**Kick-off: electric rod cylinder, 150 mm stroke**

Our dealers sell air cylinders to machine builders who push, press and divert parts. More of those customers now want to stop anywhere in the stroke and do without compressed air. We need an electric cylinder that a builder can choose from a data sheet and fit without our help. It is a mid-price product: cost matters, but not ahead of reliability. Plan for 4,000 a year.

**Duty**
- 150 mm stroke, up to 500 mm/s, 105 N continuous push or pull.
- Moves 20 kg horizontally on the customer's own guide, or 10 kg vertically. The machine holds a vertical load when power is off.
- Side load at the rod end: 6 N at full stroke.
- Returns to a position within 0.05 mm either way. The rod turns no more than 1.5 degrees either way.
- Indoors, 0 to 50 °C, IP40.

**Room**
- No longer than 480 mm retracted, rod thread included.
- Body within a 50 mm square; connectors may rise to 65 mm above the underside.
- Under 2 kg.

**Must fit**
- Rod end: male M8.
- Front brackets: four M5 screws on a 32.5 mm square.
- Foot brackets: M3 square nuts (DIN 562) in two rows 14 mm apart underneath, adjustable over at least 200 mm.
- Our cabinet controller: 24 V two-phase stepper output, 3 A a phase, on a 9-pin D-sub cable; encoder input at 5 V, RS422 A, B and index, on an 8-pin M12 A-coded cable.

**Our shop**
We are cylinder makers who machine aluminium profile and turned parts. We neither wind motors nor harden steel. Final assembly is one fitter at a bench with hand tools.

# The design

**From 500 mm/s to a screw**

The controller settles the motor type: a two-phase stepper. What I choose is how its turning becomes 105 N at the rod.

A ball screw of 10 mm lead needs 3,000 rpm for 500 mm/s. At 90 % efficiency, 105 N takes 105 × 0.01 / (2π × 0.9) = 0.19 N m. A 5 mm lead would need 6,000 rpm. A 20 mm lead would need 0.37 N m, and one full step would be 0.1 mm, twice the permitted error; with 10 mm it is 0.05 mm. A plain sliding screw of the same lead is cheaper, but with a friction coefficient of 0.15 it reaches about 66 %. At full force and speed it would turn some 27 W into heat inside a closed barrel, against 6 W for the balls. I take a bought 10 × 10 rolled ball screw.

The motor is a bought stator and rotor set, 42 mm square and 29 mm long, with 0.5 N m of holding torque. At standstill that is 0.5 × 0.9 × 2π / 0.01 = 283 N, so I size the whole load path for 280 N.

Beside the barrel, the motor would save length, but 42 mm of motor next to a 27 mm bore is already 69 mm, and the brief allows 50. So everything lies on one axis: 94 mm of motor and encoder, 63 mm of drive housing, 248 mm of barrel, and 34 mm of rod end, 439 mm in all.

**Keeping the thrust out of the motor**

Cutting the screw on the motor's own shaft would save most of the drive housing, but the thrust would then land on the small motor bearings and move the rotor and code wheel. The length limit leaves room for a proper fixed bearing, so I use one.

Two 6 × 19 × 6 angular contact bearings sit back to back with 4 mm spacers between them. A shoulder in the drive housing takes the pull, and a threaded retainer takes the push. A jaw coupling with a squeezed polyurethane spider joins screw and motor without backlash. Its motor hub is clamped last, so no end load is left on the motor's shaft.

When the rod pushes, the drive housing is pressed away from the barrel, and two M4 screws hold it: 140 N each at the peak.

The screw's free end runs inside the hollow rod with an acetal support on its tip. Critical speed doesn't call for it; the bare screw, 8.2 mm at its root and 221 mm long, would whirl only near 7,000 rpm. It limits the tip's swing to 0.3 mm and stops the nut being run off the screw during assembly.

**A rod that slides but doesn't turn**

A flatted rod would stop rotation, but a round wiper can't seal it. I keep the rod round and put two acetal keys in the piston, running in keyways in the barrel. The motor's 0.5 N m puts only about 18 N on each key at 14 mm radius. With 5 mm keys in 5.15 mm keyways, the rod turns 0.3 to 0.4 degrees either way.

The rod is 304 stainless tube, 17 mm across with a 15.4 mm bore, so that it can pass over the screw. About 25 mm² is left at its threads, which is 11 MPa at 280 N.

For side load, a PTFE-lined bush in the front cap works with two acetal rings on the piston. With the piston at the front stop, the 6 N acts 176 mm ahead of the bush, and the rear ring is 58 mm behind the bush's front edge. That puts 18 N on the ring and 24 N on the bush. The ring bears after 0.08 mm over those 58 mm, or 1.4 mrad; the bush alone would bind at 0.06 / 15 = 4 mrad.

The moving rod displaces 34 cm³ each stroke. That air passes a filtered vent plug under the drive housing, ahead of all bearings, so dust isn't drawn through them.

**One profile, many jobs**

The M5 square of 32.5 mm sets the barrel's outside at 40 mm, and that leaves 1.25 mm of metal outside each thread. The 70 N a screw is little, but tightening governs: its torque must be worked out. Extruding suits a long part that needs keyways, two T-slots and four thick corners. The bore and keyways are sized afterwards, because the guide rings have only 0.1 mm of play. The drive housing has the same outside shape, and the rear housing is a third profile.

The cores of two M5 threads run right through the barrel. A straight, round-shanked 2.5 mm key, leaning 0.4 degrees, reaches the two motor screws along them. It only just fits at nominal sizes; if extrusion tolerances block it, the shank must be thinner.

The motor's two end caps are die-cast in A380. At 4,000 a year the dies replace much milling of winding room, bearing boss and board posts. Their registers are then turned, since the rotor runs in a 0.1 mm air gap. A complete bought motor would spare us these castings, but its rear cap would have to be remade to carry our encoder board and rear housing.

Guide rings, keys, wiper, spider and tip support are small mouldings. The cap, piston, rod end, retainer and spacers are turned.

**Wires and the bench**

Both connectors stand on top of the rear housing, and no cable moves with the rod. Each is wired to a keyed plug with a service loop, so the fitter mates the plugs before sliding the housing on. A 500-line code wheel on the rear of the motor shaft gives 2,000 counts a turn, or 0.005 mm.

The motor is built as a unit. The bearing stack goes together on the screw, which is held by two flats near its tip. Then come the rod, coupling, barrel and front cap. The cap is turned in until it is flush and its notches meet the T-slots, then locked. The motor goes on last. For service, a bent key reaches its screws in the housing's corner windows, and two plugs underneath open the way to the coupling's clamps.

**Check against the brief**

The model doesn't yet have the changes that this list calls for before release, such as the drive from more than 24 V and the controller's brake command on lost steps.

- Stroke: met, with 154 mm between the rubber stops. Tolerances can take 0.5 mm on the barrel, 0.3 on the piston, 0.2 each on cap and nut, 0.1 each on the spigot, the two ring seats and the cap's position, and 0.3 on each ring: 2.2 mm in all. With 150 mm between the stops, that could leave only 147.8 mm. The 4 mm of reserve keeps 0.9 mm to each stop at worst, so after homing the controller sets zero 0.9 mm ahead of the rear one.
- 105 N: reached at low speed, with 0.19 of 0.5 N m; continuous heat must still be worked out.
- 500 mm/s: not met at 105 N with this motor, and my main doubt. From 0.5 N m at 3 A in both phases I get 0.118 V s/rad, so 37 V of back-EMF at 3,000 rpm against a 24 V supply. By roughly 320 mm/s at the latest the driver must advance the phase, and force will fall. I can't promise 105 N at top speed. Fewer turns in the winding are no sure cure: with 3 A as the peak of a sine wave, two phases at 24 V carry at most 24 × 3 = 72 W, and the shaft needs 105 × 0.5 / 0.9 = 58 W before the motor's own losses. Before release, the controller must drive the motor from more than 24 V, with a maker's curve that shows a reserve over 0.19 N m at 3,000 rpm; that departs from the brief, so it has to be agreed first.
- 20 kg horizontal: met at low speed. The turning parts add about 4 kg, so 105 N less 4 N of estimated wiper drag gives about 4 m/s², while the motor holds its torque.
- 10 kg vertical: reached for steady lifting at low speed, with 98 + 2 + 4 = 104 N, but continuous duty isn't shown. That is within 1 N of the rating, so guide friction and acceleration draw on the motor's reserve and belong in its heat sum. The screw doesn't lock itself and there is no brake, so the load falls if the machine doesn't hold it. It also falls if the motor loses step under power. For vertical use the data sheet therefore has the machine's brake wired to our controller, which must set it as soon as the encoder shows lost steps. The brief names no brake output on the controller, so it must be given one, with this function, before release. Until the brake grips, the load still drops; how far must be worked out.
- 6 N side load: met, as worked above, only at nominal sizes. The tightest bush binds at 0.016 / 15 = 1.1 mrad, before the ring bears in the widest bore, at 1.4. The rod must go from f7 to e7.
- Return within 0.05 mm: to be tested.
- Rod rotation: met, 0.3 to 0.4 degrees at nominal sizes, against 1.5.
- 0 to 50 °C: to be tested, with the motor at continuous load.
- IP40: to be tested with the 1 mm wire.
- Length: met, 439 mm at the rear stop and 440 mm at zero, against 480.
- Body and height: met, 42 mm square and 57 mm over the M12 connector, against 50 and 65.
- Mass: met by estimate, 1.6 to 1.7 kg against 2.
- M8, M5, foot nuts and both cables' plugs: met; the slots run the barrel's 248 mm, against 200. The encoder board's RS422 line driver isn't drawn yet and must be added.
- Cost: not costed. The purchased screw and motor set, and the two casting dies, need quotes before release.
- Reliability: not shown; the buyer must name a life, and the sliding parts be run to it.
- Bench: a trial build must show that one fitter can assemble it by hand.

One more weak spot: the stop rings are for homing at about 4 mm/s. A full-speed overrun with 20 kg brings ½ × 24 × 0.5² = 3 J, and 10 kg dropped through the stroke up to 15 J. At 3 J, or about 5 kN, the cap's thread should hold, but the rod's threads come near yield, at some 170 MPa, and the ring isn't made for it. Buffers for both cases must be added.

design.py (build123d, millimetres) builds the pieces and their assembly, and ends with product, the parts list, where each made piece names the folder of its shop programs. Its other words: bodies: what moves as one, the first standing still; joins: how the copies of a body hold; joints: a tree, each at 0 in the pose drawn; stops: copies that meet at the end of a range; couples: gears, screws, belts and cables; cables: drawn only; order: each copy with the way it comes from, and how far; show: about six seconds of the product at work; stands: false if it is held, hung or bolted down; mounted: what a wall, door or bench holds; carries: the load of its use; yearly: how many are made in a year; spec: the ratings, loads, sizes and flows of such a product; drives: what moves each axis; tools: tool points with their payload; unit: two parts of one bought reducer or screw; tolerances: datums, sizes and fits that matter, by piece. Part 1 of 2:

FILE: design.py
"""Electric rod cylinder, size 25: 150 mm stroke, 10 x 10 ball screw, stepper motor with encoder.

x runs from the rear cover to the rod end. Pieces on the axis are built along their own z,
with their x toward the product's +y and their y upward.
"""
import math

from build123d import *


STROKE = 150
TRAVEL = STROKE + 4  # from stop to stop: 2.2 for tolerances, and 0.9 to each stop
LEAD = 10
LEAD_IN = 0.5  # chamfer on bores, spigots and shaft ends
EDGE = 0.3  # chamfer on small pieces
PILOT_PLAY = 0.04
DRILL_POINT = 140
PITCH = {2: 0.4, 2.5: 0.45, 3: 0.5, 4: 0.7, 5: 0.8, 6: 1, 8: 1.25}  # ISO 261 coarse
TAP_DRILL = {2: 1.6, 2.5: 2.05, 3: 2.5, 4: 3.3, 5: 4.2, 6: 5}
CLEAR = {2.5: 2.7, 3: 3.4, 4: 4.5}

# Motor frame. The front face is NEMA 17: M3 on a 31 square, pilot 22, shaft 5.
FRAME, FRAME_CORNER = 42, 4
AXIS_Z = FRAME / 2
NEMA_SQUARE, NEMA_SCREW, NEMA_PILOT, NEMA_PILOT_H = 31, 3, 22, 2
COVER_T = 2
COVER_SCREW, COVER_SCREW_L, COVER_SCREW_HEAD = 3, 8, 5.5
COVER_SCREW_SPAN = (36, 22)
COVER_HOLE, COVER_SINK = 3.2, 5.6
REAR_L = 53
STATOR_L, STATOR_CORNER = 29, 7
STATOR_PACKS, PACK_EDGE, PACK_LEAN = 14, 0.3, 8  # a seam for every fourth lamination
END_CAP_L = 10

# Rear housing: its inside, and the skirt that reaches over the rear end cap
REAR_WALL, REAR_LUG_X, REAR_LUG_Y, REAR_FILLET = 3, 15, 9, 1
SKIRT_WALL, SKIRT_CORNER, SKIRT_R, SKIRT_GAP, SKIRT_PLAY = 0.8, 3.5, 3.5, 0.2, 0.4
COVER_THREAD_L = 7.5
PORT_AT, PORT_R, PORT_HEAD_DEPTH, PORT_THREAD_L = (17, -5.2), 2.7, 7.5, 5.5  # two screws hold the housing on the end cap

# Motor end caps, inside
DRAFT_OUT, DRAFT_IN, CAST_FILLET, ROOT_FILLET = 1.5, 3, 1, 0.6
REGISTER_D, REGISTER_H, REGISTER_PLAY = 38, 1, 0.01  # the registers centre the rotor in its air gap
COIL_ROOM_D, CAP_FLOOR = 35.6, 3
BOSS_D, BOSS_SET_BACK, SHAFT_WAY_D = 20, 0.5, 12
MOTOR_BEARING = (5, 16, 5, 8.5)  # 625: bore, outside, width, inner ring's outside
BEARING_BALLS, RACE_DEPTH, RACE_PLAY, SHIELD_T = 7, 0.5, 0.03, 0.3
MOTOR_BEARING_SET_BACK = 1  # both seats are H7, so the rear ring slides under its wave washer
WAVE_OD, WAVE_ID, WAVE_T, WAVE_H, WAVE_FREE, WAVE_PRESS = 14.8, 12.2, 0.2, 0.9, 1.3, 0.2
WAVE_ROOM_D, ROTOR_FLOAT = 15, 0.25  # a step round the washer stops the rear bearing while the code wheel is still 0.45 from its reader
TIE_SCREW_L, TIE_HEAD_D, TIE_HEAD_DEPTH = 40, 6, 3.2
PORT_BOSS_D, PORT_BOSS_H = 6, 3.5
POST_SPAN, POST_D, POST_H, POST_SCREW, POST_SCREW_L, POST_THREAD_L = 27, 5.6, 11, 2, 4, 6.5
SHOULDER_D, SHOULDER_L, SHOULDER_PLAY, SHOULDER_HEAD, POST_SEAT_L = 3, 3, 0.02, (5, 2, 2), 2  # the board's screws locate it in reamed seats; head: across, high, key
LEAD_SLOT, LEAD_SLOT_AT, LEAD_SLOT_DEPTH = (14.4, 6.6, 1.5), (0, 13.3), 8  # length, width and corner of the way for the windings' socket

# Stator, rotor and shaft
STATOR_BORE, AIR_GAP, STATOR_RECESS = 26, 0.1, 1.2
POLES, POLE_W, POLE_SHOE_T, POLE_GAP, YOKE_FLATS = 8, 4, 1, 1.6, 33.6
COIL_W, COIL_T, COIL_AT, COIL_OVERHANG = 10.4, 2.4, 14.2, 3
TERMINAL_R, TERMINAL_RING = 15.4, 1.6
ROTOR_TEETH, ROTOR_TOOTH_W, ROTOR_TOOTH_H = 50, 0.65, 0.6
ROTOR_L, ROTOR_CUP_L, ROTOR_MAGNET_L, ROTOR_MAGNET_D, ROTOR_MAGNET_BORE, ROTOR_BORE = 25, 5.25, 1.5, 23, 10, 7
SHAFT_D, SHAFT_COLLAR_D, SHAFT_OUT, SHAFT_TAIL, DISC_SEAT_D = 5, 8, 12, 18.5, 4
ROTOR_PLAY, KNURL_L = 0.02, 10  # the rotor is bonded on a ground slip seat, with a knurl under its two middle cups
JOURNAL_PRESS, HUB_PLAY = 0.008, 0.01  # the journals are m5

# Encoder
DISC_D, DISC_T, DISC_HUB_D, DISC_HUB_L, DISC_GAP = 20, 0.2, 10, 6, 1
DISC_SET_SCREW, DISC_SET_SCREW_L = 3, 3
READER_W, READER_H, READER_IN, READER_OUT, READER_SLOT = 16, 7, 7, 14.5, 1.6
PEG_SPAN, PEG_Y, PEG_D, PEG_L, BOARD_FIT = 13, -12, 1.5, 1.4, 0.05  # two pegs locate the reader on the board
READER_PINS, READER_PIN_PITCH, READER_PIN_Y, READER_PIN_D = 5, 2, -12.5, 0.5
BOARD_D, BOARD_T, BOARD_FLAT, BOARD_NOTCH_R, BOARD_PIN_HOLE = 34, 1.6, 10, 3.3, 0.8
HEADER_Y, HEADER_PITCH, HEADER, HEADER_WALL = 6.5, 1.25, (13.3, 4.3, 4.1), 0.6  # JST GH, 8 ways
PLUG_H, PLUG_GRIP = 7, 0.03
PHASE_WAYS, PHASE_PITCH, PHASE_SOCKET, PHASE_PLUG_H = 4, 2.5, (12.4, 5.7, 7), 9.8
PHASE_LEAD_D, SIGNAL_LEAD_D, LEAD_BEND, LOOP_AT, SIGNAL_LOOP_Y = 1.2, 0.7, 3.6, (25, 13.6), -11

# Connectors: M12 x 1 A-coded plug (IEC 61076-2-101) and D-sub plug of shell size E (IEC 60807-3)
X_M12, M12_D, M12_PITCH, M12_H, M12_HEX, M12_HEX_H = 13.5, 12, 1, 15, 15, 3
M12_RIM_D, M12_RIM_H, M12_ROOM_D, M12_ROOM_DEPTH, M12_GROOVE = 10.5, 2, 8.4, 9, 0.6
M12_TAIL, M12_CUPS, M12_PIN_CIRCLE, M12_PIN_D = 4, 4, 5.5, 0.8
X_DSUB, DSUB_FLANGE, DSUB_FLANGE_T, DSUB_POST_SPAN = 38.5, (12.5, 31), 1, 25
DSUB_SHELL, DSUB_SHELL_H, DSUB_SHELL_T, DSUB_SLANT = (9.2, 17.7), 5.8, 0.4, 10
DSUB_BACK, DSUB_BACK_H, DSUB_CUPS, DSUB_CUTOUT = (10.7, 19.3), 3.5, 2.5, (11.4, 20.4)  # the standard's largest rear shell is 10.97 x 19.53
DSUB_PITCH, DSUB_ROWS, DSUB_PIN_D, DSUB_R = 2.77, 2.84, 1, 2.2
UNC_D, UNC_PITCH, UNC_DRILL = 2.845, 0.635, 2.25  # 4-40 UNC
JACK_HEX, JACK_H, JACK_STUD = 4.6, 4.6, 4.5

# Profile of barrel and drive housing: a crown on each side but the flat underside, between square corner lobes
PROFILE, PROFILE_R = 40, 2
LOBE_EDGE, VALLEY_X, VALLEY_DEPTH, CROWN_DROP, VALLEY_R = 9.3, 8.8, 1.2, 0.1, 0.4
SLOT_SPAN, SLOT_MOUTH, SLOT_LIP, SLOT_ROOM = 14, 3.4, 1.4, (5.8, 2.4)  # T-slots under the barrel, for M3 square nuts to DIN 562 (5.5 x 1.8)
ENTRY_H, ENTRY_R, NOTCH_PLAY = 5, 1.5, 0.3  # the nuts go in at the front, through notches in the cap's head
BARREL_L = 248
MOUNT_SQUARE, MOUNT_SCREW, MOUNT_THREAD_L = 32.5, 5, 10
BORE_D, KEYWAY_W, KEYWAY_TO = 27, 5.15, 15.2  # bore and keyways are sized to H9 after extruding
SEAT_D, SPIGOT_H = 31, 3  # seats in both ends of the barrel
BARREL_SCREW, BARREL_SCREW_L, BARREL_THREAD_L, BARREL_GRIP, BARREL_HEAD_D = 4, 60, 12, 50, 7.4
DOWEL_D, DOWEL_L, DOWEL_AT, DOWEL_IN, DOWEL_DEPTH, DOWEL_SLIP = 2, 6, (-10.5, 16), 4, 4.5, 2.1  # m6 in a reamed hole; it enters after the spigot

# Drive housing
DRIVE_L, WINDOW_L, WINDOW_AT, WINDOW_R = 63, 37.5, 12, 4.2
MOTOR_SCREW_L = 30
CORE_D, COUPLING_ROOM_L = 16, 31  # bores
RETAINER_D, RETAINER_PITCH, RETAINER_L, RETAINER_BORE, RETAINER_SLOT = 21, 1, 7, 15.5, (3, 2)
RELIEF_W, RELIEF_OVER = 2, 0.3  # thread reliefs
FIXED_BEARING = (6, 19, 6, 10.2)  # 726: bore, outside, width, inner ring's outside
FIXED_AT, FIXED_PROUD = 40, 0.5
SPACER_L, INNER_SPACER, OUTER_SPACER = 4, (6.1, 9.5), (15.5, 18.9)  # ground to one length, between bearings back to back
ACCESS_PLUG, ACCESS_PLUG_L, ACCESS_SUNK, ACCESS_THREAD_L = 6, 6, 0.5, 8.5  # they close the ways to the coupling's clamp screws
VENT, VENT_L, VENT_AT, VENT_THREAD_L = 5, 5, 59, 7.5  # the rod's 34 cm3 a stroke pass here, ahead of all bearings
VENT_HOLES, VENT_HOLE_D, VENT_FILTER_T = 6, 0.6, 1

# Jaw coupling
HUB_D, HUB_L, JAW_L, JAW_BORE, JAW_GAP, JAW_TURN = 18, 8, 6, 8.5, 7, 45
SPIDER_D, SPIDER_LEG, SPIDER_SQUEEZE, SPIDER_CORE, SPIDER_HOLE = 17, 3.4, 0.2, 8, 3.5
SLIT_W, SLIT_BACK = 0.8, 5.5
CLAMP_SCREW, CLAMP_SCREW_L, CLAMP_X, CLAMP_SEAT, CLAMP_HEAD_D = 2.5, 8, 5.6, 2.5, 5

# Ball screw, nut and piston
SCREW_D, SCREW_THREAD_L, SCREW_LOCK_L, JOURNAL_EDGE = 10, 212, 11, 0.2
SCREW_FLATS, SCREW_FLATS_L = 8, 8  # beyond the ball nut's travel; they hold the screw while the shaft nut is tightened
SCREW_STARTS, TRACK_R, TRACK_DEPTH, TRACK_START, TRACK_TURNS = 2, 1.1, 0.9, 3, 20
SHAFT_NUT, SHAFT_NUT_COLLAR = (6, 10, 5.2), (9.4, 8, 1.8)  # ISO 7040
TIP_D, TIP_L, CLIP_GROOVE, CLIP_OD, CLIP_T = 6, 9, 4, 9, 0.7
SUPPORT_L, SUPPORT_WALL, SUPPORT_LEAN = 6, 1.4, 0.1
SUPPORT_PLAY, SUPPORT_BORE, SUPPORT_END_PLAY = 0.4, 6.15, 0.3
NUT_D, NUT_L, NUT_FLATS, NOSE_D, NOSE_PITCH, NOSE_L = 23, 22, 21, 18, 1, 9
RETURN_BORE, RETURN_D, RETURN_L = 10.4, 15, 4
PISTON_D, PISTON_L, PISTON_BORE, PISTON_SOCKET_L, PISTON_VENT_D = 26, 46, 15, 24, 2
RING_W, RING_T, RING_SPLIT, RING_FROM_END, RING_END_PLAY = 6, 1.5, 1.5, 3, 0.15
RING_GATE_FLAT = 0.5  # it sinks the gate's vestige under the running face
GUIDE_PLAY = 0.1  # at full stroke the rear ring bears at 1.4 mrad of tilt; the bush would bind at 4
KEY_W, KEY_L, KEY_FLOOR, KEY_TOP, KEY_WALL, KEY_PRESS, KEY_DRAFT = 5, 20, 10.5, 15, 1.6, 0.08, 0.5
STOP_OD, STOP_ID, STOP_T, STOP_SEAT_D, STOP_RECESS = 24.6, 18.5, 3, 25, 2

# Piston rod and front cap
ROD_D, ROD_OUT, ROD_EDGE = 17, 9, 0.15
ROD_BORE, ROD_MOUTH_D, ROD_PITCH, ROD_THREAD_L, ROD_SEAT_PLAY = 15.4, 16, 0.5, 12, 0.02  # M17 x 0.5 in the piston, M16 x 0.5 for the rod end
ROD_PLAY = 0.03  # f7
COLLAR_L, NECK_D, NECK_L, NECK_FLATS = 4, 10, 5, 9
STUD_D, STUD_L, STUD_RELIEF, STUD_CENTRE_D = 8, 16, (6.2, 2), 2  # M8 x 1.25 to ISO 965
LOCK_NUT, LOCK_NUT_AT = (STUD_D, 13, 4), 7
END_SPIGOT_L, END_BORE, END_BORE_L, END_RELIEF = 14, 12, 11, (15.2, 1.5)
CAP_HEAD_D, CAP_MOUTH_D = 36, 20
CAP_L, CAP_HEAD_L, CAP_GAP, CAP_MOUTH_L, CAP_LAND_D = 21, 2, 0.1, 1, 17.6
CAP_THREAD_D, CAP_PITCH, CAP_THREAD_L, CAP_RELIEF_D, CAP_CORE_D = 30, 1, 10, 28.4, 29  # M30 x 1 behind a plain pilot
BUSH_OD, BUSH_L, BUSH_JOINT, BUSH_OVER = 19, 15, 0.25, 0.03  # ISO 3547; in an H7 seat its bore is 0 to 0.06 over the size
WIPER_OD, WIPER_FOOT, WIPER_PROUD, WIPER_LIP, WIPER_BORE = 23, 2.2, 0.3, 0.9, 18  # foot and lip
WIPER_GRIP, WIPER_FOOT_GRIP = 0.2, 0.1  # on the diameters; the lip drags about 4 N

# Stations along the axis
X_STATOR = COVER_T + REAR_L
X_REAR_CAP = X_STATOR - END_CAP_L
X_FLANGE = X_STATOR + STATOR_L
X_DRIVE = X_FLANGE + END_CAP_L
X_BARREL = X_DRIVE + DRIVE_L
X_FRONT = X_BARREL + BARREL_L
X_REAR_JOURNAL = X_STATOR - MOTOR_BEARING_SET_BACK
X_FRONT_JOURNAL = X_FLANGE + MOTOR_BEARING_SET_BACK
X_ROTOR = X_STATOR + (STATOR_L - ROTOR_L) / 2
X_TERMINALS = X_STATOR + STATOR_RECESS - COIL_OVERHANG - TERMINAL_RING / 2
X_SHAFT = X_REAR_JOURNAL - SHAFT_TAIL
X_BOARD = X_REAR_CAP - POST_H
X_DISC = X_REAR_CAP - DISC_GAP - DISC_HUB_L
X_JAWS = X_DRIVE + SHAFT_OUT
X_SCREW_HUB = X_JAWS + JAW_GAP + HUB_L
X_FIXED = X_DRIVE + FIXED_AT
FIXED_PAIR_L = 2 * FIXED_BEARING[2] + SPACER_L
X_SCREW = X_FIXED + FIXED_PAIR_L
CLIP_AT = SCREW_THREAD_L + SUPPORT_L + SUPPORT_END_PLAY
X_REAR_STOP = X_BARREL + SPIGOT_H - STOP_RECESS
X_NUT = X_REAR_STOP + STOP_T
X_PISTON = X_NUT + NUT_L
X_ROD = X_PISTON + PISTON_L - PISTON_SOCKET_L
X_ROD_END = X_FRONT + ROD_OUT
X_STUD = X_ROD_END + COLLAR_L + NECK_L
X_FRONT_STOP = X_PISTON + PISTON_L + TRAVEL
X_CAP = X_FRONT - CAP_L
ROD_L = X_ROD_END - X_ROD
SHAFT_L = X_JAWS - X_SHAFT
REAR_SEAT_L = REAR_L - END_CAP_L
RING_ROOT_D = BORE_D - GUIDE_PLAY - 2 * RING_T
RING_STARTS = (RING_FROM_END, PISTON_L - RING_FROM_END - RING_W)
MOTOR_SEAT_DEPTH = MOTOR_BEARING_SET_BACK + MOTOR_BEARING[2]
ACCESS_HOLES = [(CLAMP_X, X_SCREW_HUB - HUB_L / 2 - X_DRIVE), (-CLAMP_X, SHAFT_OUT - HUB_L / 2)]  # across and along the drive housing
VENT_DEPTH = (PROFILE - CORE_D + RELIEF_W) / 2
BORE_LEAD_IN = KEYWAY_TO - BORE_D / 2
CAP_RECESS = CAP_HEAD_L + CAP_GAP
CAP_SEAT_DEPTH = CAP_L - CAP_THREAD_L - RELIEF_W + LEAD_IN
CAP_TAP_DEPTH = CAP_L + 1.5 * CAP_PITCH
CAP_CORE_DEPTH = CAP_TAP_DEPTH + 1.5 * CAP_PITCH
ROD_MOUTH_L = END_SPIGOT_L + 3 * ROD_PITCH
SINK_DEPTH = (COVER_SINK - COVER_SCREW_HEAD) / 2


def grid(width, height):
    return [(sx * width / 2, sy * height / 2) for sx, sy in ((1, 1), (-1, 1), (-1, -1), (1, -1))]


NEMA_HOLES = grid(NEMA_SQUARE, NEMA_SQUARE)
MOTOR_SCREW_HOLES, BARREL_SCREW_HOLES = NEMA_HOLES[0::2], NEMA_HOLES[1::2]
MOUNT_HOLES = grid(MOUNT_SQUARE, MOUNT_SQUARE)
KEY_CHANNELS = MOUNT_HOLES[0::2]
COVER_HOLES = grid(*COVER_SCREW_SPAN)
POSTS = [(side * POST_SPAN / 2, 0) for side in (1, -1)]
PORTS = [(side * PORT_AT[0], side * PORT_AT[1]) for side in (1, -1)]
PORTS_FROM_BEHIND = [(-x, y) for x, y in PORTS]
PEGS = [(side * PEG_SPAN / 2, PEG_Y) for side in (1, -1)]
SLOT_XS = (-SLOT_SPAN / 2, SLOT_SPAN / 2)
JACKS = [(0, side * DSUB_POST_SPAN / 2) for side in (1, -1)]
READER_SPOTS = [((i - (READER_PINS - 1) / 2) * READER_PIN_PITCH, READER_PIN_Y) for i in range(READER_PINS)]
DSUB_PINS = [(-DSUB_ROWS / 2, (i - 2) * DSUB_PITCH) for i in range(5)] + [(DSUB_ROWS / 2, (i - 1.5) * DSUB_PITCH) for i in range(4)]
M12_PINS = [(-M12_PIN_CIRCLE / 2 * math.cos((0.5 - i) * math.tau / 7), M12_PIN_CIRCLE / 2 * math.sin((0.5 - i) * math.tau / 7)) for i in range(7)] + [(0, 0)]  # the key lies between 1 and 2
M12_SIGNALS = ["A", "A_N", "B", "B_N", "GND", "N", "N_N", "+5V"]
HEADER_WAYS = sorted(range(len(M12_PINS)), key=lambda pin: M12_PINS[pin][1])  # the M12 pin on each way, from -y to +y

BASE = (Align.CENTER, Align.CENTER, Align.MIN)
TOP = (Align.CENTER, Align.CENTER, Align.MAX)


# Sketches and hole tools

def half_section(points):
    """A closed (radius, z) outline, to be revolved about z."""
    with BuildSketch(Plane.XZ) as section:
        Polygon(*points, align=None)
    return section.sketch


def octagon(size, corner, radius=0):
    with BuildSketch() as outline:
        Rectangle(size, size)
        chamfer(outline.vertices(), corner)
        if radius:
            fillet(outline.vertices(), radius)
    return outline.sketch


def ring_section(bore, outside, length, edge):
    a, b = bore / 2, outside / 2
    return half_section([(a + edge, 0), (b - edge, 0), (b, edge), (b, length - edge), (b - edge, length), (a + edge, length), (a, length - edge), (a, edge)])


def drill_tip(d):
    return d / 2 / math.tan(math.radians(DRILL_POINT / 2))


def pilot_depth(size, thread_l):
    return thread_l + 3 * PITCH[size]


def blind_hole(d, depth, mouth_d=0, mouth_l=0):
    """A drilled hole from z = 0 downward, with a wider mouth if it is tapped."""
    mouth = [(mouth_d / 2, 0), (mouth_d / 2, -mouth_l), (d / 2, -mouth_l)] if mouth_d else [(d / 2, 0)]
    with BuildPart() as hole:
        revolve(half_section([(0, 0), *mouth, (d / 2, -depth), (0, -depth - drill_tip(d))]), Axis.Z)
    return hole.part


def tapped_hole(size, thread_l):
    return blind_hole(TAP_DRILL[size], pilot_depth(size, thread_l), size, thread_l)


def from_below(spots, z=0):
    return [Location((x, y, z), (180, 0, 0)) for x, y in spots]


def from_above(spots, z):
    return [Location((x, y, z)) for x, y in spots]


def from_underside(spots):
    return [Location((x, -PROFILE / 2, z), (90, 0, 0)) for x, z in spots]


def profile_outline():
    """The outside of barrel and drive housing; the underside is flat."""
    half = PROFILE / 2
    with BuildSketch() as relief:
        with BuildLine():
            Polyline((-VALLEY_X, half - VALLEY_DEPTH), (-LOBE_EDGE, half), (-LOBE_EDGE, half + 1), (LOBE_EDGE, half + 1), (LOBE_EDGE, half), (VALLEY_X, half - VALLEY_DEPTH))
            ThreePointArc((VALLEY_X, half - VALLEY_DEPTH), (0, half - CROWN_DROP), (-VALLEY_X, half - VALLEY_DEPTH))
        make_face()
    with BuildSketch() as outline:
        RectangleRounded(PROFILE, PROFILE, PROFILE_R)
        for turn in (-90, 0, 90):
            add(relief.sketch, rotation=turn, mode=Mode.SUBTRACT)
        fillet([v for v in outline.vertices() if min(abs(v.X), abs(v.Y)) < LOBE_EDGE + 0.1], VALLEY_R)
    return outline.sketch


def guide_outline(stock=0):
    """The bore and its two keyways."""
    with BuildSketch() as outline:
        Circle(BORE_D / 2 - stock)
        RectangleRounded(2 * (KEYWAY_TO - stock), KEYWAY_W - 2 * stock, VALLEY_R)
    return outline.sketch


def barrel_section(stock=0):
    with BuildSketch() as section:
        add(profile_outline())
        with Locations(*[(x, -PROFILE / 2) for x in SLOT_XS]):
            Rectangle(SLOT_MOUTH, 2 * SLOT_LIP, mode=Mode.SUBTRACT)
            with Locations((0, SLOT_LIP + SLOT_ROOM[1] / 2)):
                Rectangle(*SLOT_ROOM, mode=Mode.SUBTRACT)
        fillet([v for v in section.vertices() if v.Y < -BORE_D / 2 and abs(v.X) < SLOT_SPAN], EDGE)
        add(guide_outline(stock), mode=Mode.SUBTRACT)
        with Locations(*KEY_CHANNELS):  # the cores of two mounting threads run through; a long key reaches the motor's screws along them
            Circle(TAP_DRILL[MOUNT_SCREW] / 2, mode=Mode.SUBTRACT)
    return section.sketch


def slot_entry(x):
    """The mouth of a mounting slot in the barrel's front face."""
    with BuildSketch() as entry:
        with Locations((x, (SLOT_LIP + ENTRY_H - PROFILE) / 2)):
            RectangleRounded(SLOT_ROOM[0], ENTRY_H - SLOT_LIP, ENTRY_R)
    return entry.sketch


def cap_notch(x):
    with BuildSketch() as notch:
        with Locations((x, (ENTRY_H - PROFILE) / 2)):
            RectangleRounded(SLOT_ROOM[0] + 2 * NOTCH_PLAY, ENTRY_H + 2 * NOTCH_PLAY, ENTRY_R + NOTCH_PLAY)
    return notch.sketch


def drive_section():
    with BuildSketch() as section:
        add(profile_outline())
        Circle(CORE_D / 2, mode=Mode.SUBTRACT)
        with Locations(*BARREL_SCREW_HOLES):
            Circle(CLEAR[BARREL_SCREW] / 2, mode=Mode.SUBTRACT)
    return section.sketch


def rear_section():
    inner = FRAME / 2 - REAR_WALL
    side = [(REAR_LUG_X, -inner), (REAR_LUG_X, PORT_AT[1]), (inner, PORT_AT[1]), (inner, REAR_LUG_X + REAR_LUG_Y - inner), (REAR_LUG_X, REAR_LUG_Y), (REAR_LUG_X, inner)]
    with BuildSketch() as room:
        Polygon(*side, *[(-x, -y) for x, y in side], align=None)
        with Locations(*PORTS):
            Circle(PORT_R, mode=Mode.SUBTRACT)
        fillet(room.vertices(), REAR_FILLET)
    with BuildSketch() as section:
        add(octagon(FRAME, FRAME_CORNER))
        add(room.sketch, mode=Mode.SUBTRACT)
        with Locations(*PORTS):
            Circle(CLEAR[NEMA_SCREW] / 2, mode=Mode.SUBTRACT)
    return section.sketch


def skirt_outline(play=0):
    return octagon(FRAME - 2 * SKIRT_WALL - play, SKIRT_CORNER, SKIRT_R)


def d_outline(depth, width, radius):
    """The D of the motor plug, with its wide side toward -x."""
    wide = width / 2 + radius * (math.tan(math.radians(45 + DSUB_SLANT / 2)) - 1)
    narrow = wide - depth * math.tan(math.radians(DSUB_SLANT))
    with BuildSketch() as outline:
        Polygon((-depth / 2, -wide), (depth / 2, -narrow), (depth / 2, narrow), (-depth / 2, wide), align=None)
        fillet(outline.vertices(), radius)
    return outline.sketch


def dsub_cutout():
    return d_outline(*DSUB_CUTOUT, DSUB_R)


def jaw_room():
    """All but a hub's two jaws, which are turned so that the screws of both hubs face the same way."""
    with BuildSketch() as room:
        Circle(JAW_BORE / 2)
        with PolarLocations((HUB_D - SPIDER_LEG) / math.sqrt(2), 2, JAW_TURN):
            Rectangle(HUB_D, HUB_D, rotation=45)
    return room.sketch


def coil_room(boss_top):
    """The cast room for the end windings, round the bearing boss; the stator side is z = 0."""
    lean, floor = math.tan(math.radians(DRAFT_IN)), END_CAP_L - CAP_FLOOR
    top = -2 * REGISTER_H
    with BuildSketch(Plane.XZ) as room:
        Polygon((0, top), (COIL_ROOM_D / 2 - top * lean, top), (COIL_ROOM_D / 2 - floor * lean, floor), (BOSS_D / 2 + floor * lean, floor),
                (BOSS_D / 2 + boss_top * lean, boss_top), (0, boss_top), align=None)
        fillet(room.vertices().group_by(Axis.Y)[-1], CAST_FILLET)
    return room.sketch


def cast_post(foot_d, height, draft):
    """A tapered post on z = 0, with a fillet at its root."""
    foot, top = foot_d / 2, foot_d / 2 - height * math.tan(math.radians(draft))
    with BuildSketch(Plane.XZ) as section:
        Polygon((0, -EDGE), (foot + ROOT_FILLET, -EDGE), (foot + ROOT_FILLET, 0), (foot, 0), (top, height), (0, height), align=None)
        fillet([v for v in section.vertices() if math.dist((v.X, v.Y), (foot, 0)) < EDGE], ROOT_FILLET)
    with BuildPart() as post:
        revolve(section.sketch, Axis.Z)
    return post.part


def port_bosses():
    """In the rear end cap's coil room, under the housing's screws."""
    with BuildPart() as bosses:
        with Locations(*from_below(PORTS_FROM_BEHIND, END_CAP_L - CAP_FLOOR)):
            add(cast_post(PORT_BOSS_D, PORT_BOSS_H, DRAFT_IN))
        revolve(coil_room(BOSS_SET_BACK), Axis.Z, mode=Mode.INTERSECT)
    return bosses.part


def register_section():
    r = (REGISTER_D - REGISTER_PLAY) / 2
    return half_section([(0, -REGISTER_H), (r - EDGE, -REGISTER_H), (r, EDGE - REGISTER_H), (r, 0), (0, 0)])


def motor_seat_points(end, sprung=False):
    """The bore of an end cap; the sprung one has the wave washer's room inside a stop for the bearing."""
    seat, room, stop = MOTOR_BEARING[1] / 2, WAVE_ROOM_D / 2, MOTOR_SEAT_DEPTH + ROTOR_FLOAT
    floor = MOTOR_SEAT_DEPTH + (WAVE_H if sprung else 0)
    shoulder = [(seat, stop), (room, stop), (room, floor)] if sprung else [(seat, floor)]
    return [(seat + EDGE, BOSS_SET_BACK), (seat, BOSS_SET_BACK + EDGE), *shoulder, (SHAFT_WAY_D / 2, floor), (SHAFT_WAY_D / 2, end)]


def bored(points):
    """The room inside a bore's (radius, z) outline."""
    return half_section([(0, points[0][1]), *points, (0, points[-1][1])])


# Housings

def make_barrel():
    seat, head, thread, core = SEAT_D / 2, CAP_HEAD_D / 2, CAP_THREAD_D / 2, CAP_CORE_D / 2
    with BuildPart() as barrel:
        extrude(barrel_section(), BARREL_L, dir=(0, 0, 1))
        revolve(bored([(seat + LEAD_IN, 0), (seat, LEAD_IN), (seat, SPIGOT_H + LEAD_IN), (BORE_D / 2 + BORE_LEAD_IN, SPIGOT_H + LEAD_IN),
                       (BORE_D / 2 - 1, SPIGOT_H + LEAD_IN + BORE_LEAD_IN + 1)]), Axis.Z, mode=Mode.SUBTRACT)
        steps = [(head, 0), (head, CAP_RECESS), (seat + LEAD_IN, CAP_RECESS), (seat, CAP_RECESS + LEAD_IN), (seat, CAP_SEAT_DEPTH), (thread, CAP_SEAT_DEPTH),
                 (thread, CAP_TAP_DEPTH), (core, CAP_TAP_DEPTH), (core, CAP_CORE_DEPTH)]
        revolve(bored([(r, BARREL_L - depth) for r, depth in steps]), Axis.Z, mode=Mode.SUBTRACT)
        for x in SLOT_XS:
            extrude(Plane.XY.offset(BARREL_L) * slot_entry(x), CAP_RECESS, dir=(0, 0, -1), mode=Mode.SUBTRACT)
        with Locations(*from_above(MOUNT_HOLES, BARREL_L)):
            CounterBoreHole(TAP_DRILL[MOUNT_SCREW] / 2, MOUNT_SCREW / 2, MOUNT_THREAD_L, pilot_depth(MOUNT_SCREW, MOUNT_THREAD_L))
        with Locations(*from_below(BARREL_SCREW_HOLES)):
            add(tapped_hole(BARREL_SCREW, BARREL_THREAD_L), mode=Mode.SUBTRACT)
        with Locations(*from_below([DOWEL_AT])):
            add(blind_hole(DOWEL_SLIP, DOWEL_DEPTH), mode=Mode.SUBTRACT)
            Cone(DOWEL_SLIP / 2, DOWEL_SLIP / 2 + EDGE, EDGE, align=TOP, mode=Mode.SUBTRACT)
    return barrel.part


def make_drive_housing():
    pilot, thread, seat = NEMA_PILOT / 2, RETAINER_D / 2, FIXED_BEARING[1] / 2
    spigot, end, mouth = (SEAT_D - PILOT_PLAY) / 2, DRIVE_L + SPIGOT_H, FIXED_AT + FIXED_PROUD
    with BuildPart() as housing:
        extrude(drive_section(), DRIVE_L, dir=(0, 0, 1))
        revolve(half_section([(CORE_D / 2, DRIVE_L), (spigot, DRIVE_L), (spigot, end - LEAD_IN), (spigot - LEAD_IN, end), (STOP_SEAT_D / 2 + EDGE, end),
                              (STOP_SEAT_D / 2, end - EDGE), (STOP_SEAT_D / 2, end - STOP_RECESS), (CORE_D / 2, end - STOP_RECESS)]), Axis.Z)
        revolve(bored([(pilot + LEAD_IN, 0), (pilot, LEAD_IN), (pilot, COUPLING_ROOM_L), (thread, COUPLING_ROOM_L + pilot - thread), (thread, mouth - RELIEF_W),
                       (thread + RELIEF_OVER / 2, mouth - RELIEF_W), (thread + RELIEF_OVER / 2, mouth), (seat + EDGE, mouth), (seat, mouth + EDGE),
                       (seat, FIXED_AT + FIXED_PAIR_L)]), Axis.Z, mode=Mode.SUBTRACT)
        with BuildSketch(Plane.XY.offset(DRIVE_L)):  # windows for the motor's screws, in two opposite corners
            reach = WINDOW_AT + PROFILE / 4
            with Locations((reach, reach), (-reach, -reach)):
                RectangleRounded(PROFILE / 2, PROFILE / 2, WINDOW_R)
        extrude(amount=-WINDOW_L, mode=Mode.SUBTRACT)
        with Locations(*MOTOR_SCREW_HOLES):
            Hole(CLEAR[NEMA_SCREW] / 2)
        with Locations(*BARREL_SCREW_HOLES):
            Cylinder(BARREL_HEAD_D / 2, DRIVE_L - BARREL_GRIP, align=BASE, mode=Mode.SUBTRACT)
        with Locations(*from_above([DOWEL_AT], DRIVE_L)):
            add(blind_hole(DOWEL_D, DOWEL_DEPTH), mode=Mode.SUBTRACT)
        with Locations(*from_underside(ACCESS_HOLES)):
            add(blind_hole(TAP_DRILL[ACCESS_PLUG], PROFILE / 2 - CLAMP_X, ACCESS_PLUG, ACCESS_THREAD_L), mode=Mode.SUBTRACT)
        with Locations(*from_underside([(0, VENT_AT)])):
            add(blind_hole(TAP_DRILL[VENT], VENT_DEPTH, VENT, VENT_THREAD_L), mode=Mode.SUBTRACT)
    return housing.part


def make_front_cap():
    """Its thread carries the front stop; the notches in its head take the spanner, and then let the slot nuts pass."""
    thread, relief, pilot, head = CAP_THREAD_D / 2, CAP_RELIEF_D / 2, (SEAT_D - PILOT_PLAY) / 2, (CAP_HEAD_D - 2 * PILOT_PLAY) / 2
    neck, step, groove = CAP_THREAD_L + RELIEF_W, CAP_L - CAP_HEAD_L, CAP_L - CAP_MOUTH_L
    with BuildPart() as cap:
        revolve(bored([(relief, 0), (thread, thread - relief), (thread, CAP_THREAD_L), (relief, CAP_THREAD_L), (relief, neck), (thread, neck),
                       (pilot, neck + LEAD_IN), (pilot, step), (head, step), (head, CAP_L - EDGE), (head - EDGE, CAP_L)]), Axis.Z)
        for x in SLOT_XS:
            extrude(Plane.XY.offset(CAP_L) * cap_notch(x), CAP_HEAD_L, dir=(0, 0, -1), mode=Mode.SUBTRACT)
        revolve(bored([(STOP_SEAT_D / 2 + EDGE, 0), (STOP_SEAT_D / 2, EDGE), (STOP_SEAT_D / 2, STOP_RECESS), (BUSH_OD / 2 + EDGE, STOP_RECESS), (BUSH_OD / 2, STOP_RECESS + 2 * LEAD_IN),
                       (BUSH_OD / 2, STOP_RECESS + BUSH_L), (CAP_LAND_D / 2, STOP_RECESS + BUSH_L), (CAP_LAND_D / 2, groove - WIPER_FOOT), (WIPER_OD / 2, groove - WIPER_FOOT),
                       (WIPER_OD / 2, groove), (CAP_MOUTH_D / 2, groove), (CAP_MOUTH_D / 2, CAP_L)]), Axis.Z, mode=Mode.SUBTRACT)
    return cap.part


def make_rear_housing():
    with BuildPart() as housing:
        extrude(rear_section(), REAR_L - SKIRT_GAP, dir=(0, 0, 1))
        extrude(Plane.XY.offset(REAR_SEAT_L) * skirt_outline(), END_CAP_L, dir=(0, 0, 1), mode=Mode.SUBTRACT)
        chamfer(housing.faces().sort_by(Axis.Z)[-1].inner_wires()[0].edges(), EDGE)
        chamfer(housing.faces().sort_by(Axis.Z)[0].outer_wire().edges(), EDGE)  # the seam to the cover
        with Locations(*PORTS):
            Cylinder(TIE_HEAD_D / 2, PORT_HEAD_DEPTH, align=BASE, mode=Mode.SUBTRACT)
        with Locations(*from_below(COVER_HOLES)):
            add(tapped_hole(COVER_SCREW, COVER_THREAD_L), mode=Mode.SUBTRACT)
        top = Plane((0, FRAME / 2, -COVER_T), x_dir=(0, 0, 1), z_dir=(0, 1, 0))
        extrude(top * Pos(X_DSUB, 0) * dsub_cutout(), REAR_WALL, dir=(0, -1, 0), mode=Mode.SUBTRACT)
        with BuildSketch(top):
            with Locations((X_M12, 0)):
                Circle(M12_D / 2)
            with Locations(*[(X_DSUB, y) for _, y in JACKS]):
                Circle(UNC_D / 2)
        extrude(amount=-REAR_WALL, mode=Mode.SUBTRACT)
    return housing.part


def make_rear_cover():
    with BuildPart() as cover:
        extrude(octagon(FRAME, FRAME_CORNER), COVER_T, dir=(0, 0, 1))
        with Locations(*from_above(COVER_HOLES, COVER_T)):
            CounterSinkHole(COVER_HOLE / 2, COVER_SINK / 2, counter_sink_angle=90)
    return cover.part


# Motor

def make_motor_flange():
    pilot, end = (NEMA_PILOT - PILOT_PLAY) / 2, END_CAP_L + NEMA_PILOT_H
    with BuildPart() as flange:
        # The sides lean in toward the stator by the die's draft
        extrude(Plane.XY.offset(END_CAP_L) * octagon(FRAME, FRAME_CORNER), -END_CAP_L, taper=DRAFT_OUT)
        revolve(register_section(), Axis.Z)
        revolve(bored([(pilot, END_CAP_L), (pilot, end - LEAD_IN), (pilot - LEAD_IN, end)]), Axis.Z)
        revolve(coil_room(BOSS_SET_BACK), Axis.Z, mode=Mode.SUBTRACT)
        revolve(bored(motor_seat_points(end)), Axis.Z, mode=Mode.SUBTRACT)
        with Locations(*NEMA_HOLES):
            Hole(NEMA_SCREW / 2)
    return flange.part


def make_rear_end_cap():
    """Its z runs from the stator toward the encoder."""
    with BuildPart() as cap:
        extrude(Plane.XY.offset(END_CAP_L) * skirt_outline(SKIRT_PLAY), -END_CAP_L, taper=DRAFT_OUT)
        revolve(register_section(), Axis.Z)
        with Locations(*from_above(POSTS, END_CAP_L)):
            add(cast_post(POST_D, POST_H, DRAFT_OUT))
        revolve(coil_room(BOSS_SET_BACK), Axis.Z, mode=Mode.SUBTRACT)
        add(port_bosses())
        revolve(bored(motor_seat_points(END_CAP_L, sprung=True)), Axis.Z, mode=Mode.SUBTRACT)
        with BuildSketch(Plane.XY.offset(END_CAP_L)):  # way for the windings' socket
            with Locations(LEAD_SLOT_AT):
                RectangleRounded(*LEAD_SLOT)
        extrude(amount=-LEAD_SLOT_DEPTH, mode=Mode.SUBTRACT)
        with Locations(*from_above(NEMA_HOLES, END_CAP_L)):
            CounterBoreHole(CLEAR[NEMA_SCREW] / 2, TIE_HEAD_D / 2, TIE_HEAD_DEPTH)
        with Locations(*from_above(PORTS_FROM_BEHIND, END_CAP_L)):
            add(tapped_hole(NEMA_SCREW, PORT_THREAD_L), mode=Mode.SUBTRACT)
        with Locations(*from_above(POSTS, END_CAP_L + POST_H)):
            add(tapped_hole(POST_SCREW, POST_THREAD_L), mode=Mode.SUBTRACT)
            Cylinder(SHOULDER_D / 2, POST_SEAT_L, align=TOP, mode=Mode.SUBTRACT)
    return cap.part


def shaft_steps():
    """(diameter, end) of each step, from the encoder's end."""
    journal, slip, width = SHAFT_D + JOURNAL_PRESS, SHAFT_D - HUB_PLAY, MOTOR_BEARING[2]
    steps = [(DISC_SEAT_D - HUB_PLAY, X_DISC + DISC_HUB_L), (slip, X_REAR_JOURNAL - width), (journal, X_REAR_JOURNAL),
             (ROTOR_BORE - ROTOR_PLAY, X_ROTOR + ROTOR_L), (SHAFT_COLLAR_D, X_FRONT_JOURNAL), (journal, X_FRONT_JOURNAL + width), (slip, X_JAWS)]
    return [(d, x - X_SHAFT) for d, x in steps]


def make_motor_shaft():
    with BuildPart() as shaft:
        start = 0
        for d, end in shaft_steps():
            with Locations((0, 0, start)):
                Cylinder(d / 2, end - start, align=BASE)
            start = end
        rims = shaft.edges().filter_by(GeomType.CIRCLE).group_by(Axis.Z)
        chamfer([rims[0][0], rims[3].sort_by(SortBy.RADIUS)[-1], rims[-1][0]], EDGE)
    return shaft.part


def make_stator():
    with BuildSketch() as slots:
        RegularPolygon(YOKE_FLATS / 2, POLES, major_radius=False, rotation=180 / POLES)
        Circle(STATOR_BORE / 2 + POLE_SHOE_T, mode=Mode.SUBTRACT)
        with PolarLocations(YOKE_FLATS / 2, POLES):
            Rectangle(YOKE_FLATS / 2, POLE_W, mode=Mode.SUBTRACT)
        with PolarLocations(STATOR_BORE / 2, POLES, 180 / POLES):
            Rectangle(3 * POLE_SHOE_T, POLE_GAP)
        Circle(STATOR_BORE / 2)
    pitch = STATOR_L / STATOR_PACKS
    with BuildPart() as pack:
        extrude(Plane.XY.offset(PACK_EDGE) * octagon(FRAME, STATOR_CORNER), pitch - 2 * PACK_EDGE, dir=(0, 0, 1))
        for face in pack.faces().filter_by(Plane.XY):
            extrude(face, PACK_EDGE, taper=PACK_LEAN)
    with BuildPart() as stack:
        with Locations(*[(0, 0, n * pitch) for n in range(STATOR_PACKS)]):
            add(pack.part)
        extrude(slots.sketch, STATOR_L, dir=(0, 0, 1), mode=Mode.SUBTRACT)
        with Locations(*NEMA_HOLES):
            Hole(CLEAR[NEMA_SCREW] / 2)
        with Locations((0, 0, 0), (0, 0, STATOR_L)):
            Cylinder(REGISTER_D / 2, 2 * STATOR_RECESS, mode=Mode.SUBTRACT)
    return stack.part


def make_windings():
    pole_l = STATOR_L - 2 * STATOR_RECESS
    with BuildPart() as windings:
        for pole in range(POLES):
            way = Vector(1, 0, 0).rotate(Axis.Z, pole * 360 / POLES)
            with BuildSketch(Plane(way * COIL_AT + Vector(0, 0, STATOR_L / 2), x_dir=(0, 0, 1), z_dir=way)):
                RectangleRounded(pole_l + 2 * COIL_OVERHANG, COIL_W, COIL_OVERHANG)
                Rectangle(pole_l, POLE_W, mode=Mode.SUBTRACT)
            extrude(amount=COIL_T)
        with BuildSketch(Plane.XY.offset(X_TERMINALS - X_STATOR)):  # ring that links the coils and carries their socket
            Circle(TERMINAL_R + TERMINAL_RING / 2)
            Circle(TERMINAL_R - TERMINAL_RING / 2, mode=Mode.SUBTRACT)
        extrude(amount=TERMINAL_RING)
    return windings.part


def make_rotor():
    radius = STATOR_BORE / 2 - AIR_GAP
    north = [0, ROTOR_L - ROTOR_CUP_L]
    south = [ROTOR_CUP_L + ROTOR_MAGNET_L, ROTOR_L - 2 * ROTOR_CUP_L - ROTOR_MAGNET_L]
    with BuildSketch() as cup:
        Circle(radius - ROTOR_TOOTH_H)
        with PolarLocations(radius - ROTOR_TOOTH_H, ROTOR_TEETH):
            Rectangle(2 * ROTOR_TOOTH_H, ROTOR_TOOTH_W)
    with BuildPart() as rotor:
        Cylinder(ROTOR_MAGNET_D / 2, ROTOR_L, align=BASE)
        for starts, turn in ((north, 0), (south, 180 / ROTOR_TEETH)):
            for z in starts:
                extrude(Location((0, 0, z), (0, 0, turn)) * cup.sketch, ROTOR_CUP_L, dir=(0, 0, 1))
        Hole(ROTOR_BORE / 2)
        with Locations((0, 0, ROTOR_CUP_L), (0, 0, north[1] - ROTOR_MAGNET_L)):  # only the steel cups touch the shaft
            Cylinder(ROTOR_MAGNET_BORE / 2, ROTOR_MAGNET_L, align=BASE, mode=Mode.SUBTRACT)
    return rotor.part


def make_wave_washer():
    wave = (WAVE_H + WAVE_PRESS - WAVE_T) / 2
    turns = [math.radians(10 * i) for i in range(36)]
    rims = [Edge.make_spline([(d / 2 * math.cos(a), d / 2 * math.sin(a), wave + wave * math.cos(3 * a)) for a in turns], periodic=True) for d in (WAVE_ID, WAVE_OD)]
    with BuildPart() as washer:
        extrude(Face.make_surface_from_curves(*rims), amount=WAVE_T, dir=(0, 0, 1))
    return washer.part


def ball_track(outside, inner):
    """A ball bearing's pitch radius and the radius of its balls."""
    ball = (outside - inner) / 6 + RACE_DEPTH / 2
    return inner / 2 - RACE_DEPTH + ball, ball


def make_inner_ring(bore, outside, width, inner):
    pitch, ball = ball_track(outside, inner)
    with BuildPart() as ring:
        Cylinder(inner / 2, width, align=BASE)
        Hole(bore / 2)
        with Locations((0, 0, width / 2)):
            Torus(pitch, ball - RACE_PLAY, mode=Mode.SUBTRACT)
            with PolarLocations(pitch, BEARING_BALLS, 90):
                Sphere(ball)
    return ring.part


def make_outer_ring(bore, outside, width, inner):
    """With both shields or seals."""
    pitch, ball = ball_track(outside, inner)
    with BuildPart() as ring:
        Cylinder(outside / 2, width, align=BASE)
        chamfer(ring.edges().filter_by(GeomType.CIRCLE), EDGE)
        Hole(inner / 2 + EDGE)
        with Locations((0, 0, width / 2)):
            Cylinder(pitch + ball - RACE_DEPTH, width - 2 * SHIELD_T, mode=Mode.SUBTRACT)
            Torus(pitch, ball + RACE_PLAY, mode=Mode.SUBTRACT)
    return ring.part


# Encoder and connectors

def make_encoder_disc():
    with BuildPart() as disc:
        Cylinder(DISC_D / 2, DISC_T, align=BASE)
        Cylinder(DISC_HUB_D / 2, DISC_HUB_L, align=BASE)
        Hole(DISC_SEAT_D / 2)
        with Locations(Location((0, 0, DISC_HUB_L / 2), (-90, 0, 0))):
            Cylinder(DISC_SET_SCREW / 2, DISC_HUB_D, align=BASE, mode=Mode.SUBTRACT)
    return disc.part


def make_encoder_reader():
    """A fork on the board's underside; z runs from the board toward the motor."""
    with BuildPart() as reader:
        with Locations((0, -(READER_IN + READER_OUT) / 2, 0)):
            Box(READER_W, READER_OUT - READER_IN, READER_H, align=BASE)
        with Locations((0, 0, X_DISC + DISC_T / 2 - X_BOARD)):
            Box(2 * READER_W, DISC_D + 1, READER_SLOT, mode=Mode.SUBTRACT)
        with Locations(*READER_SPOTS):
            Cylinder(READER_PIN_D / 2, BOARD_T + 1, align=TOP)
        with Locations(*PEGS):
            Cylinder(PEG_D / 2, PEG_L, align=TOP)
        chamfer(reader.edges().filter_by(GeomType.CIRCLE).group_by(Axis.Z)[1], EDGE)
    return reader.part


def board_outline():
    """The winding leads pass over its flat, and the housing's screw ports through its notches."""
    with BuildSketch() as outline:
        Circle(BOARD_D / 2)
        with Locations((0, BOARD_FLAT)):
            Rectangle(BOARD_D, BOARD_D, align=(Align.CENTER, Align.MIN), mode=Mode.SUBTRACT)
        for x, y in PORTS_FROM_BEHIND:
            with Locations((x, math.copysign(abs(y) + BOARD_D / 4, y))):
                SlotCenterToCenter(BOARD_D / 2, 2 * BOARD_NOTCH_R, rotation=90, mode=Mode.SUBTRACT)
    return outline.sketch


def make_encoder_board():
    with BuildPart() as board:
        extrude(board_outline(), BOARD_T, dir=(0, 0, 1))
        with Locations(*POSTS):
            Hole((SHOULDER_D + BOARD_FIT) / 2)
        with Locations(*PEGS):
            Hole((PEG_D + BOARD_FIT) / 2)
        with Locations(*READER_SPOTS):
            Hole(BOARD_PIN_HOLE / 2)
    return board.part


def make_socket(length, width, height):
    with BuildPart() as header:
        Box(length, width, height, align=BASE)
        with Locations((0, 0, 1)):
            Box(length - 2 * HEADER_WALL, width - 2 * HEADER_WALL, height, align=BASE, mode=Mode.SUBTRACT)
            with Locations((0, width / 2, 0)):  # keyway
                Box(length / 4, 3 * HEADER_WALL, height, align=BASE, mode=Mode.SUBTRACT)
    return header.part


def make_plug(length, width, height):
    """For a socket of that length and width; height: of the mated pair."""
    with BuildPart() as plug:
        with Locations((0, 0, 1)):
            Box(length - 2 * HEADER_WALL + PLUG_GRIP, width - 2 * HEADER_WALL + PLUG_GRIP, height - 1, align=BASE)
            with Locations((0, width / 2 - HEADER_WALL, 0)):  # key and latch
                Box(length / 4, 2 * HEADER_WALL, height - 2, align=BASE)
    return plug.part


def make_m12_shell():
    top, r = M12_H - M12_RIM_H, M12_D / 2
    root, crest = (r - M12_GROOVE, M12_PITCH / 16), (r + M12_GROOVE / 10, 0.45 * M12_PITCH)
    groove = sweep(half_section([root, (root[0], -root[1]), (crest[0], -crest[1]), crest]), Helix(M12_PITCH, M12_PITCH, r), is_frenet=True)
    with BuildPart() as shell:
        with BuildSketch():
            RegularPolygon(M12_HEX / 2, 6, major_radius=False)
        extrude(amount=M12_HEX_H)
        fillet(shell.edges().filter_by(Axis.Z), 1)
        Cylinder(r, top, align=BASE)
        with Locations(*[(0, 0, M12_HEX_H + (turn + 0.6) * M12_PITCH) for turn in range(top - M12_HEX_H)]):
            add(groove, mode=Mode.SUBTRACT)
        Cylinder(r, M12_TAIL, align=TOP)
        Hole(M12_ROOM_D / 2 + 0.5)
    return shell.part


def make_m12_insert():
    with BuildPart() as insert:
        with Locations((0, 0, M12_H)):
            Cylinder(M12_ROOM_D / 2 + 0.5, M12_H + M12_TAIL, align=TOP)
            Cylinder(M12_RIM_D / 2, M12_RIM_H, align=TOP)
            Hole(M12_ROOM_D / 2, M12_ROOM_DEPTH)
            with Locations((-M12_ROOM_D / 2, 0, -1)):  # key of the A coding
                Box(1, 1, M12_ROOM_DEPTH - 1, align=TOP)
        with Locations(*M12_PINS):
            Hole(M12_PIN_D / 2)
    return insert.part


def make_m12_pins():
    with BuildPart() as pins:
        with Locations(*from_above(M12_PINS, -M12_TAIL - M12_CUPS)):
            Cylinder(M12_PIN_D / 2, M12_CUPS + M12_TAIL + M12_H - M12_RIM_H, align=BASE)
    return pins.part


def dsub_room():
    return d_outline(*(size - 2 * DSUB_SHELL_T for size in DSUB_SHELL), DSUB_R - DSUB_SHELL_T)


def dsub_collar():
    """The insulator's thick part, shut in between the flange and the shell's rear lip."""
    return d_outline(*(size - 2 * DSUB_SHELL_T for size in DSUB_BACK), DSUB_R - DSUB_SHELL_T)

def make_dsub_shell():
    top = DSUB_FLANGE_T + DSUB_SHELL_H
    with BuildPart() as shell:
        with BuildSketch():
            RectangleRounded(*DSUB_FLANGE, 1)
        extrude(amount=DSUB_FLANGE_T)
        extrude(d_outline(*DSUB_SHELL, DSUB_R), top, dir=(0, 0, 1))
        extrude(d_outline(*DSUB_BACK, DSUB_R), DSUB_BACK_H, dir=(0, 0, -1))
        extrude(Plane.XY.offset(top) * dsub_room(), top + DSUB_BACK_H, dir=(0, 0, -1), mode=Mode.SUBTRACT)
        extrude(dsub_collar(), DSUB_BACK_H - DSUB_SHELL_T, dir=(0, 0, -1), mode=Mode.SUBTRACT)
        with Locations(*JACKS):
            Hole(UNC_D / 2 + 0.1)
    return shell.part


def make_dsub_insert():
    top = DSUB_FLANGE_T + DSUB_SHELL_H
    with BuildPart() as insert:
        extrude(dsub_collar(), DSUB_BACK_H - DSUB_SHELL_T, dir=(0, 0, -1))
        extrude(Plane.XY.offset(top) * dsub_room(), top + DSUB_BACK_H, dir=(0, 0, -1))
        extrude(Plane.XY.offset(top) * d_outline(*(size - 3 * DSUB_SHELL_T for size in DSUB_SHELL), DSUB_R - 1.5 * DSUB_SHELL_T), DSUB_SHELL_H, dir=(0, 0, -1), mode=Mode.SUBTRACT)
        with Locations(*DSUB_PINS):
            Hole(DSUB_PIN_D / 2)
    return insert.part


def make_dsub_pins():
    with BuildPart() as pins:
        with Locations(*from_above(DSUB_PINS, -DSUB_BACK_H - DSUB_CUPS)):
            Cylinder(DSUB_PIN_D / 2, DSUB_CUPS + DSUB_BACK_H + DSUB_SHELL_H, align=BASE)
    return pins.part


def make_jack_post():
    flat, corner = JACK_HEX / 2, JACK_HEX / math.sqrt(3)
    with BuildPart() as post:
        with BuildSketch():
            RegularPolygon(flat, 6, major_radius=False)
        extrude(amount=JACK_H)
        notch = JACK_H / 3
        revolve(bored([(flat - 0.1, 0), (corner + 0.1, EDGE), (corner + 0.1, notch - EDGE), (flat + 0.1, notch), (corner + 0.1, notch + EDGE),
                       (corner + 0.1, JACK_H - EDGE), (flat - 0.1, JACK_H)]), Axis.Z, mode=Mode.INTERSECT)
        Cylinder(UNC_D / 2, JACK_STUD, align=TOP)
        with Locations((0, 0, JACK_H)):
            Hole(UNC_D / 2, JACK_H - 1)
    return post.part


# Coupling and fixed bearing

def make_coupling_hub():
    with BuildPart() as hub:
        Cylinder(HUB_D / 2, HUB_L + JAW_L, align=BASE)
        Hole(SHAFT_D / 2)
        chamfer(hub.edges().filter_by(GeomType.CIRCLE).group_by(Axis.Z)[0], EDGE)
        extrude(Plane.XY.offset(HUB_L) * jaw_room(), JAW_L, dir=(0, 0, 1), mode=Mode.SUBTRACT)
        with Locations((-SLIT_BACK, 0, 0)):
            Box(HUB_D, SLIT_W, HUB_L, align=(Align.MIN, Align.CENTER, Align.MIN), mode=Mode.SUBTRACT)
        with Locations(Location((CLAMP_X, 0, HUB_L / 2), (-90, 0, 0))):
            Hole(CLAMP_SCREW / 2)
            Cylinder(CLEAR[CLAMP_SCREW] / 2, HUB_D, align=BASE, mode=Mode.SUBTRACT)
            with Locations((0, 0, CLAMP_SEAT)):
                Cylinder(CLAMP_HEAD_D / 2, HUB_D, align=BASE, mode=Mode.SUBTRACT)
    return hub.part


def make_spider():
    """Its legs are squeezed between the jaws, so that the coupling has no backlash."""
    with BuildPart() as spider:
        with BuildSketch():
            for turn in (0, 90):
                RectangleRounded(SPIDER_D, SPIDER_LEG + SPIDER_SQUEEZE, 0.8, rotation=turn)
            Circle(SPIDER_CORE / 2)
            Circle(SPIDER_HOLE / 2, mode=Mode.SUBTRACT)
        extrude(amount=JAW_L)
        chamfer([edge for face in spider.faces().filter_by(Plane.XY) for edge in face.outer_wire().edges()], LEAD_IN)
    return spider.part


def make_bearing_retainer():
    with BuildPart() as retainer:
        revolve(ring_section(RETAINER_BORE, RETAINER_D, RETAINER_L, LEAD_IN), Axis.Z)
        for turn in (0, 90):  # slots for a pin spanner
            Box(2 * RETAINER_D, *RETAINER_SLOT, rotation=(0, 0, turn), align=BASE, mode=Mode.SUBTRACT)
    return retainer.part


def make_inner_spacer():
    with BuildPart() as spacer:
        revolve(ring_section(*INNER_SPACER, SPACER_L, EDGE), Axis.Z)
    return spacer.part


def make_outer_spacer():
    with BuildPart() as spacer:
        revolve(ring_section(*OUTER_SPACER, SPACER_L, EDGE), Axis.Z)
    return spacer.part


# Ball screw, piston and rod

def make_ball_screw():
    """The shoulder against the fixed bearing is z = 0; the ball track has two starts, right-handed."""
    hub_seat, journal = X_SCREW_HUB - X_SCREW, FIXED_BEARING[0] / 2
    start, end, groove = hub_seat - HUB_L + LEAD_IN, SCREW_THREAD_L + TIP_L, CLIP_AT
    drive, tip = (SHAFT_D - HUB_PLAY) / 2, TIP_D / 2 - 0.03
    with BuildSketch(Plane.XZ) as section:
        with Locations((SCREW_D / 2 + TRACK_R - TRACK_DEPTH, 0)):
            Circle(TRACK_R)
    track = sweep(section.sketch, Helix(LEAD, LEAD, SCREW_D / 2), is_frenet=True)
    with BuildPart() as screw:
        revolve(bored([(drive - EDGE, start), (drive, start + EDGE), (drive, hub_seat), (journal - JOURNAL_EDGE, hub_seat), (journal, hub_seat + JOURNAL_EDGE),
                       (journal, 0), (SCREW_D / 2 - EDGE, 0), (SCREW_D / 2, EDGE),
                       (SCREW_D / 2, SCREW_THREAD_L - LEAD_IN), (SCREW_D / 2 - LEAD_IN, SCREW_THREAD_L), (tip, SCREW_THREAD_L), (tip, groove), (CLIP_GROOVE / 2, groove),
                       (CLIP_GROOVE / 2, groove + CLIP_T + 0.05), (tip, groove + CLIP_T + 0.05), (tip, end - LEAD_IN), (tip - LEAD_IN, end)]), Axis.Z)
        with Locations(*[(0, 0, TRACK_START + n * LEAD / SCREW_STARTS) for n in range(SCREW_STARTS * TRACK_TURNS)]):
            add(track, mode=Mode.SUBTRACT)
        with Locations(*[(0, side * (SCREW_FLATS / 2 + 1), SCREW_THREAD_L) for side in (1, -1)]):
            Box(SCREW_D, 2, SCREW_FLATS_L, align=TOP, mode=Mode.SUBTRACT)
    return screw.part


def make_ball_nut():
    end = NUT_L + NOSE_L
    with BuildPart() as nut:
        revolve(bored([(NUT_D / 2 - LEAD_IN, 0), (NUT_D / 2, LEAD_IN), (NUT_D / 2, NUT_L), (NOSE_D / 2, NUT_L), (NOSE_D / 2, end - LEAD_IN), (NOSE_D / 2 - LEAD_IN, end)]), Axis.Z)
        Hole(SCREW_D / 2)
        with Locations((0, 0, 0), (0, 0, end - RETURN_L)):
            Cylinder(RETURN_D / 2, RETURN_L, align=BASE, mode=Mode.SUBTRACT)
        with Locations(*[(0, side * (NUT_FLATS / 2 + 1), NUT_L / 2) for side in (1, -1)]):  # spanner flats
            Box(NUT_D, 2, NUT_L / 2, mode=Mode.SUBTRACT)
    return nut.part


def make_ball_return():
    with BuildPart() as cap:
        Cylinder(RETURN_D / 2, RETURN_L, align=BASE)
        Hole(RETURN_BORE / 2)
    return cap.part
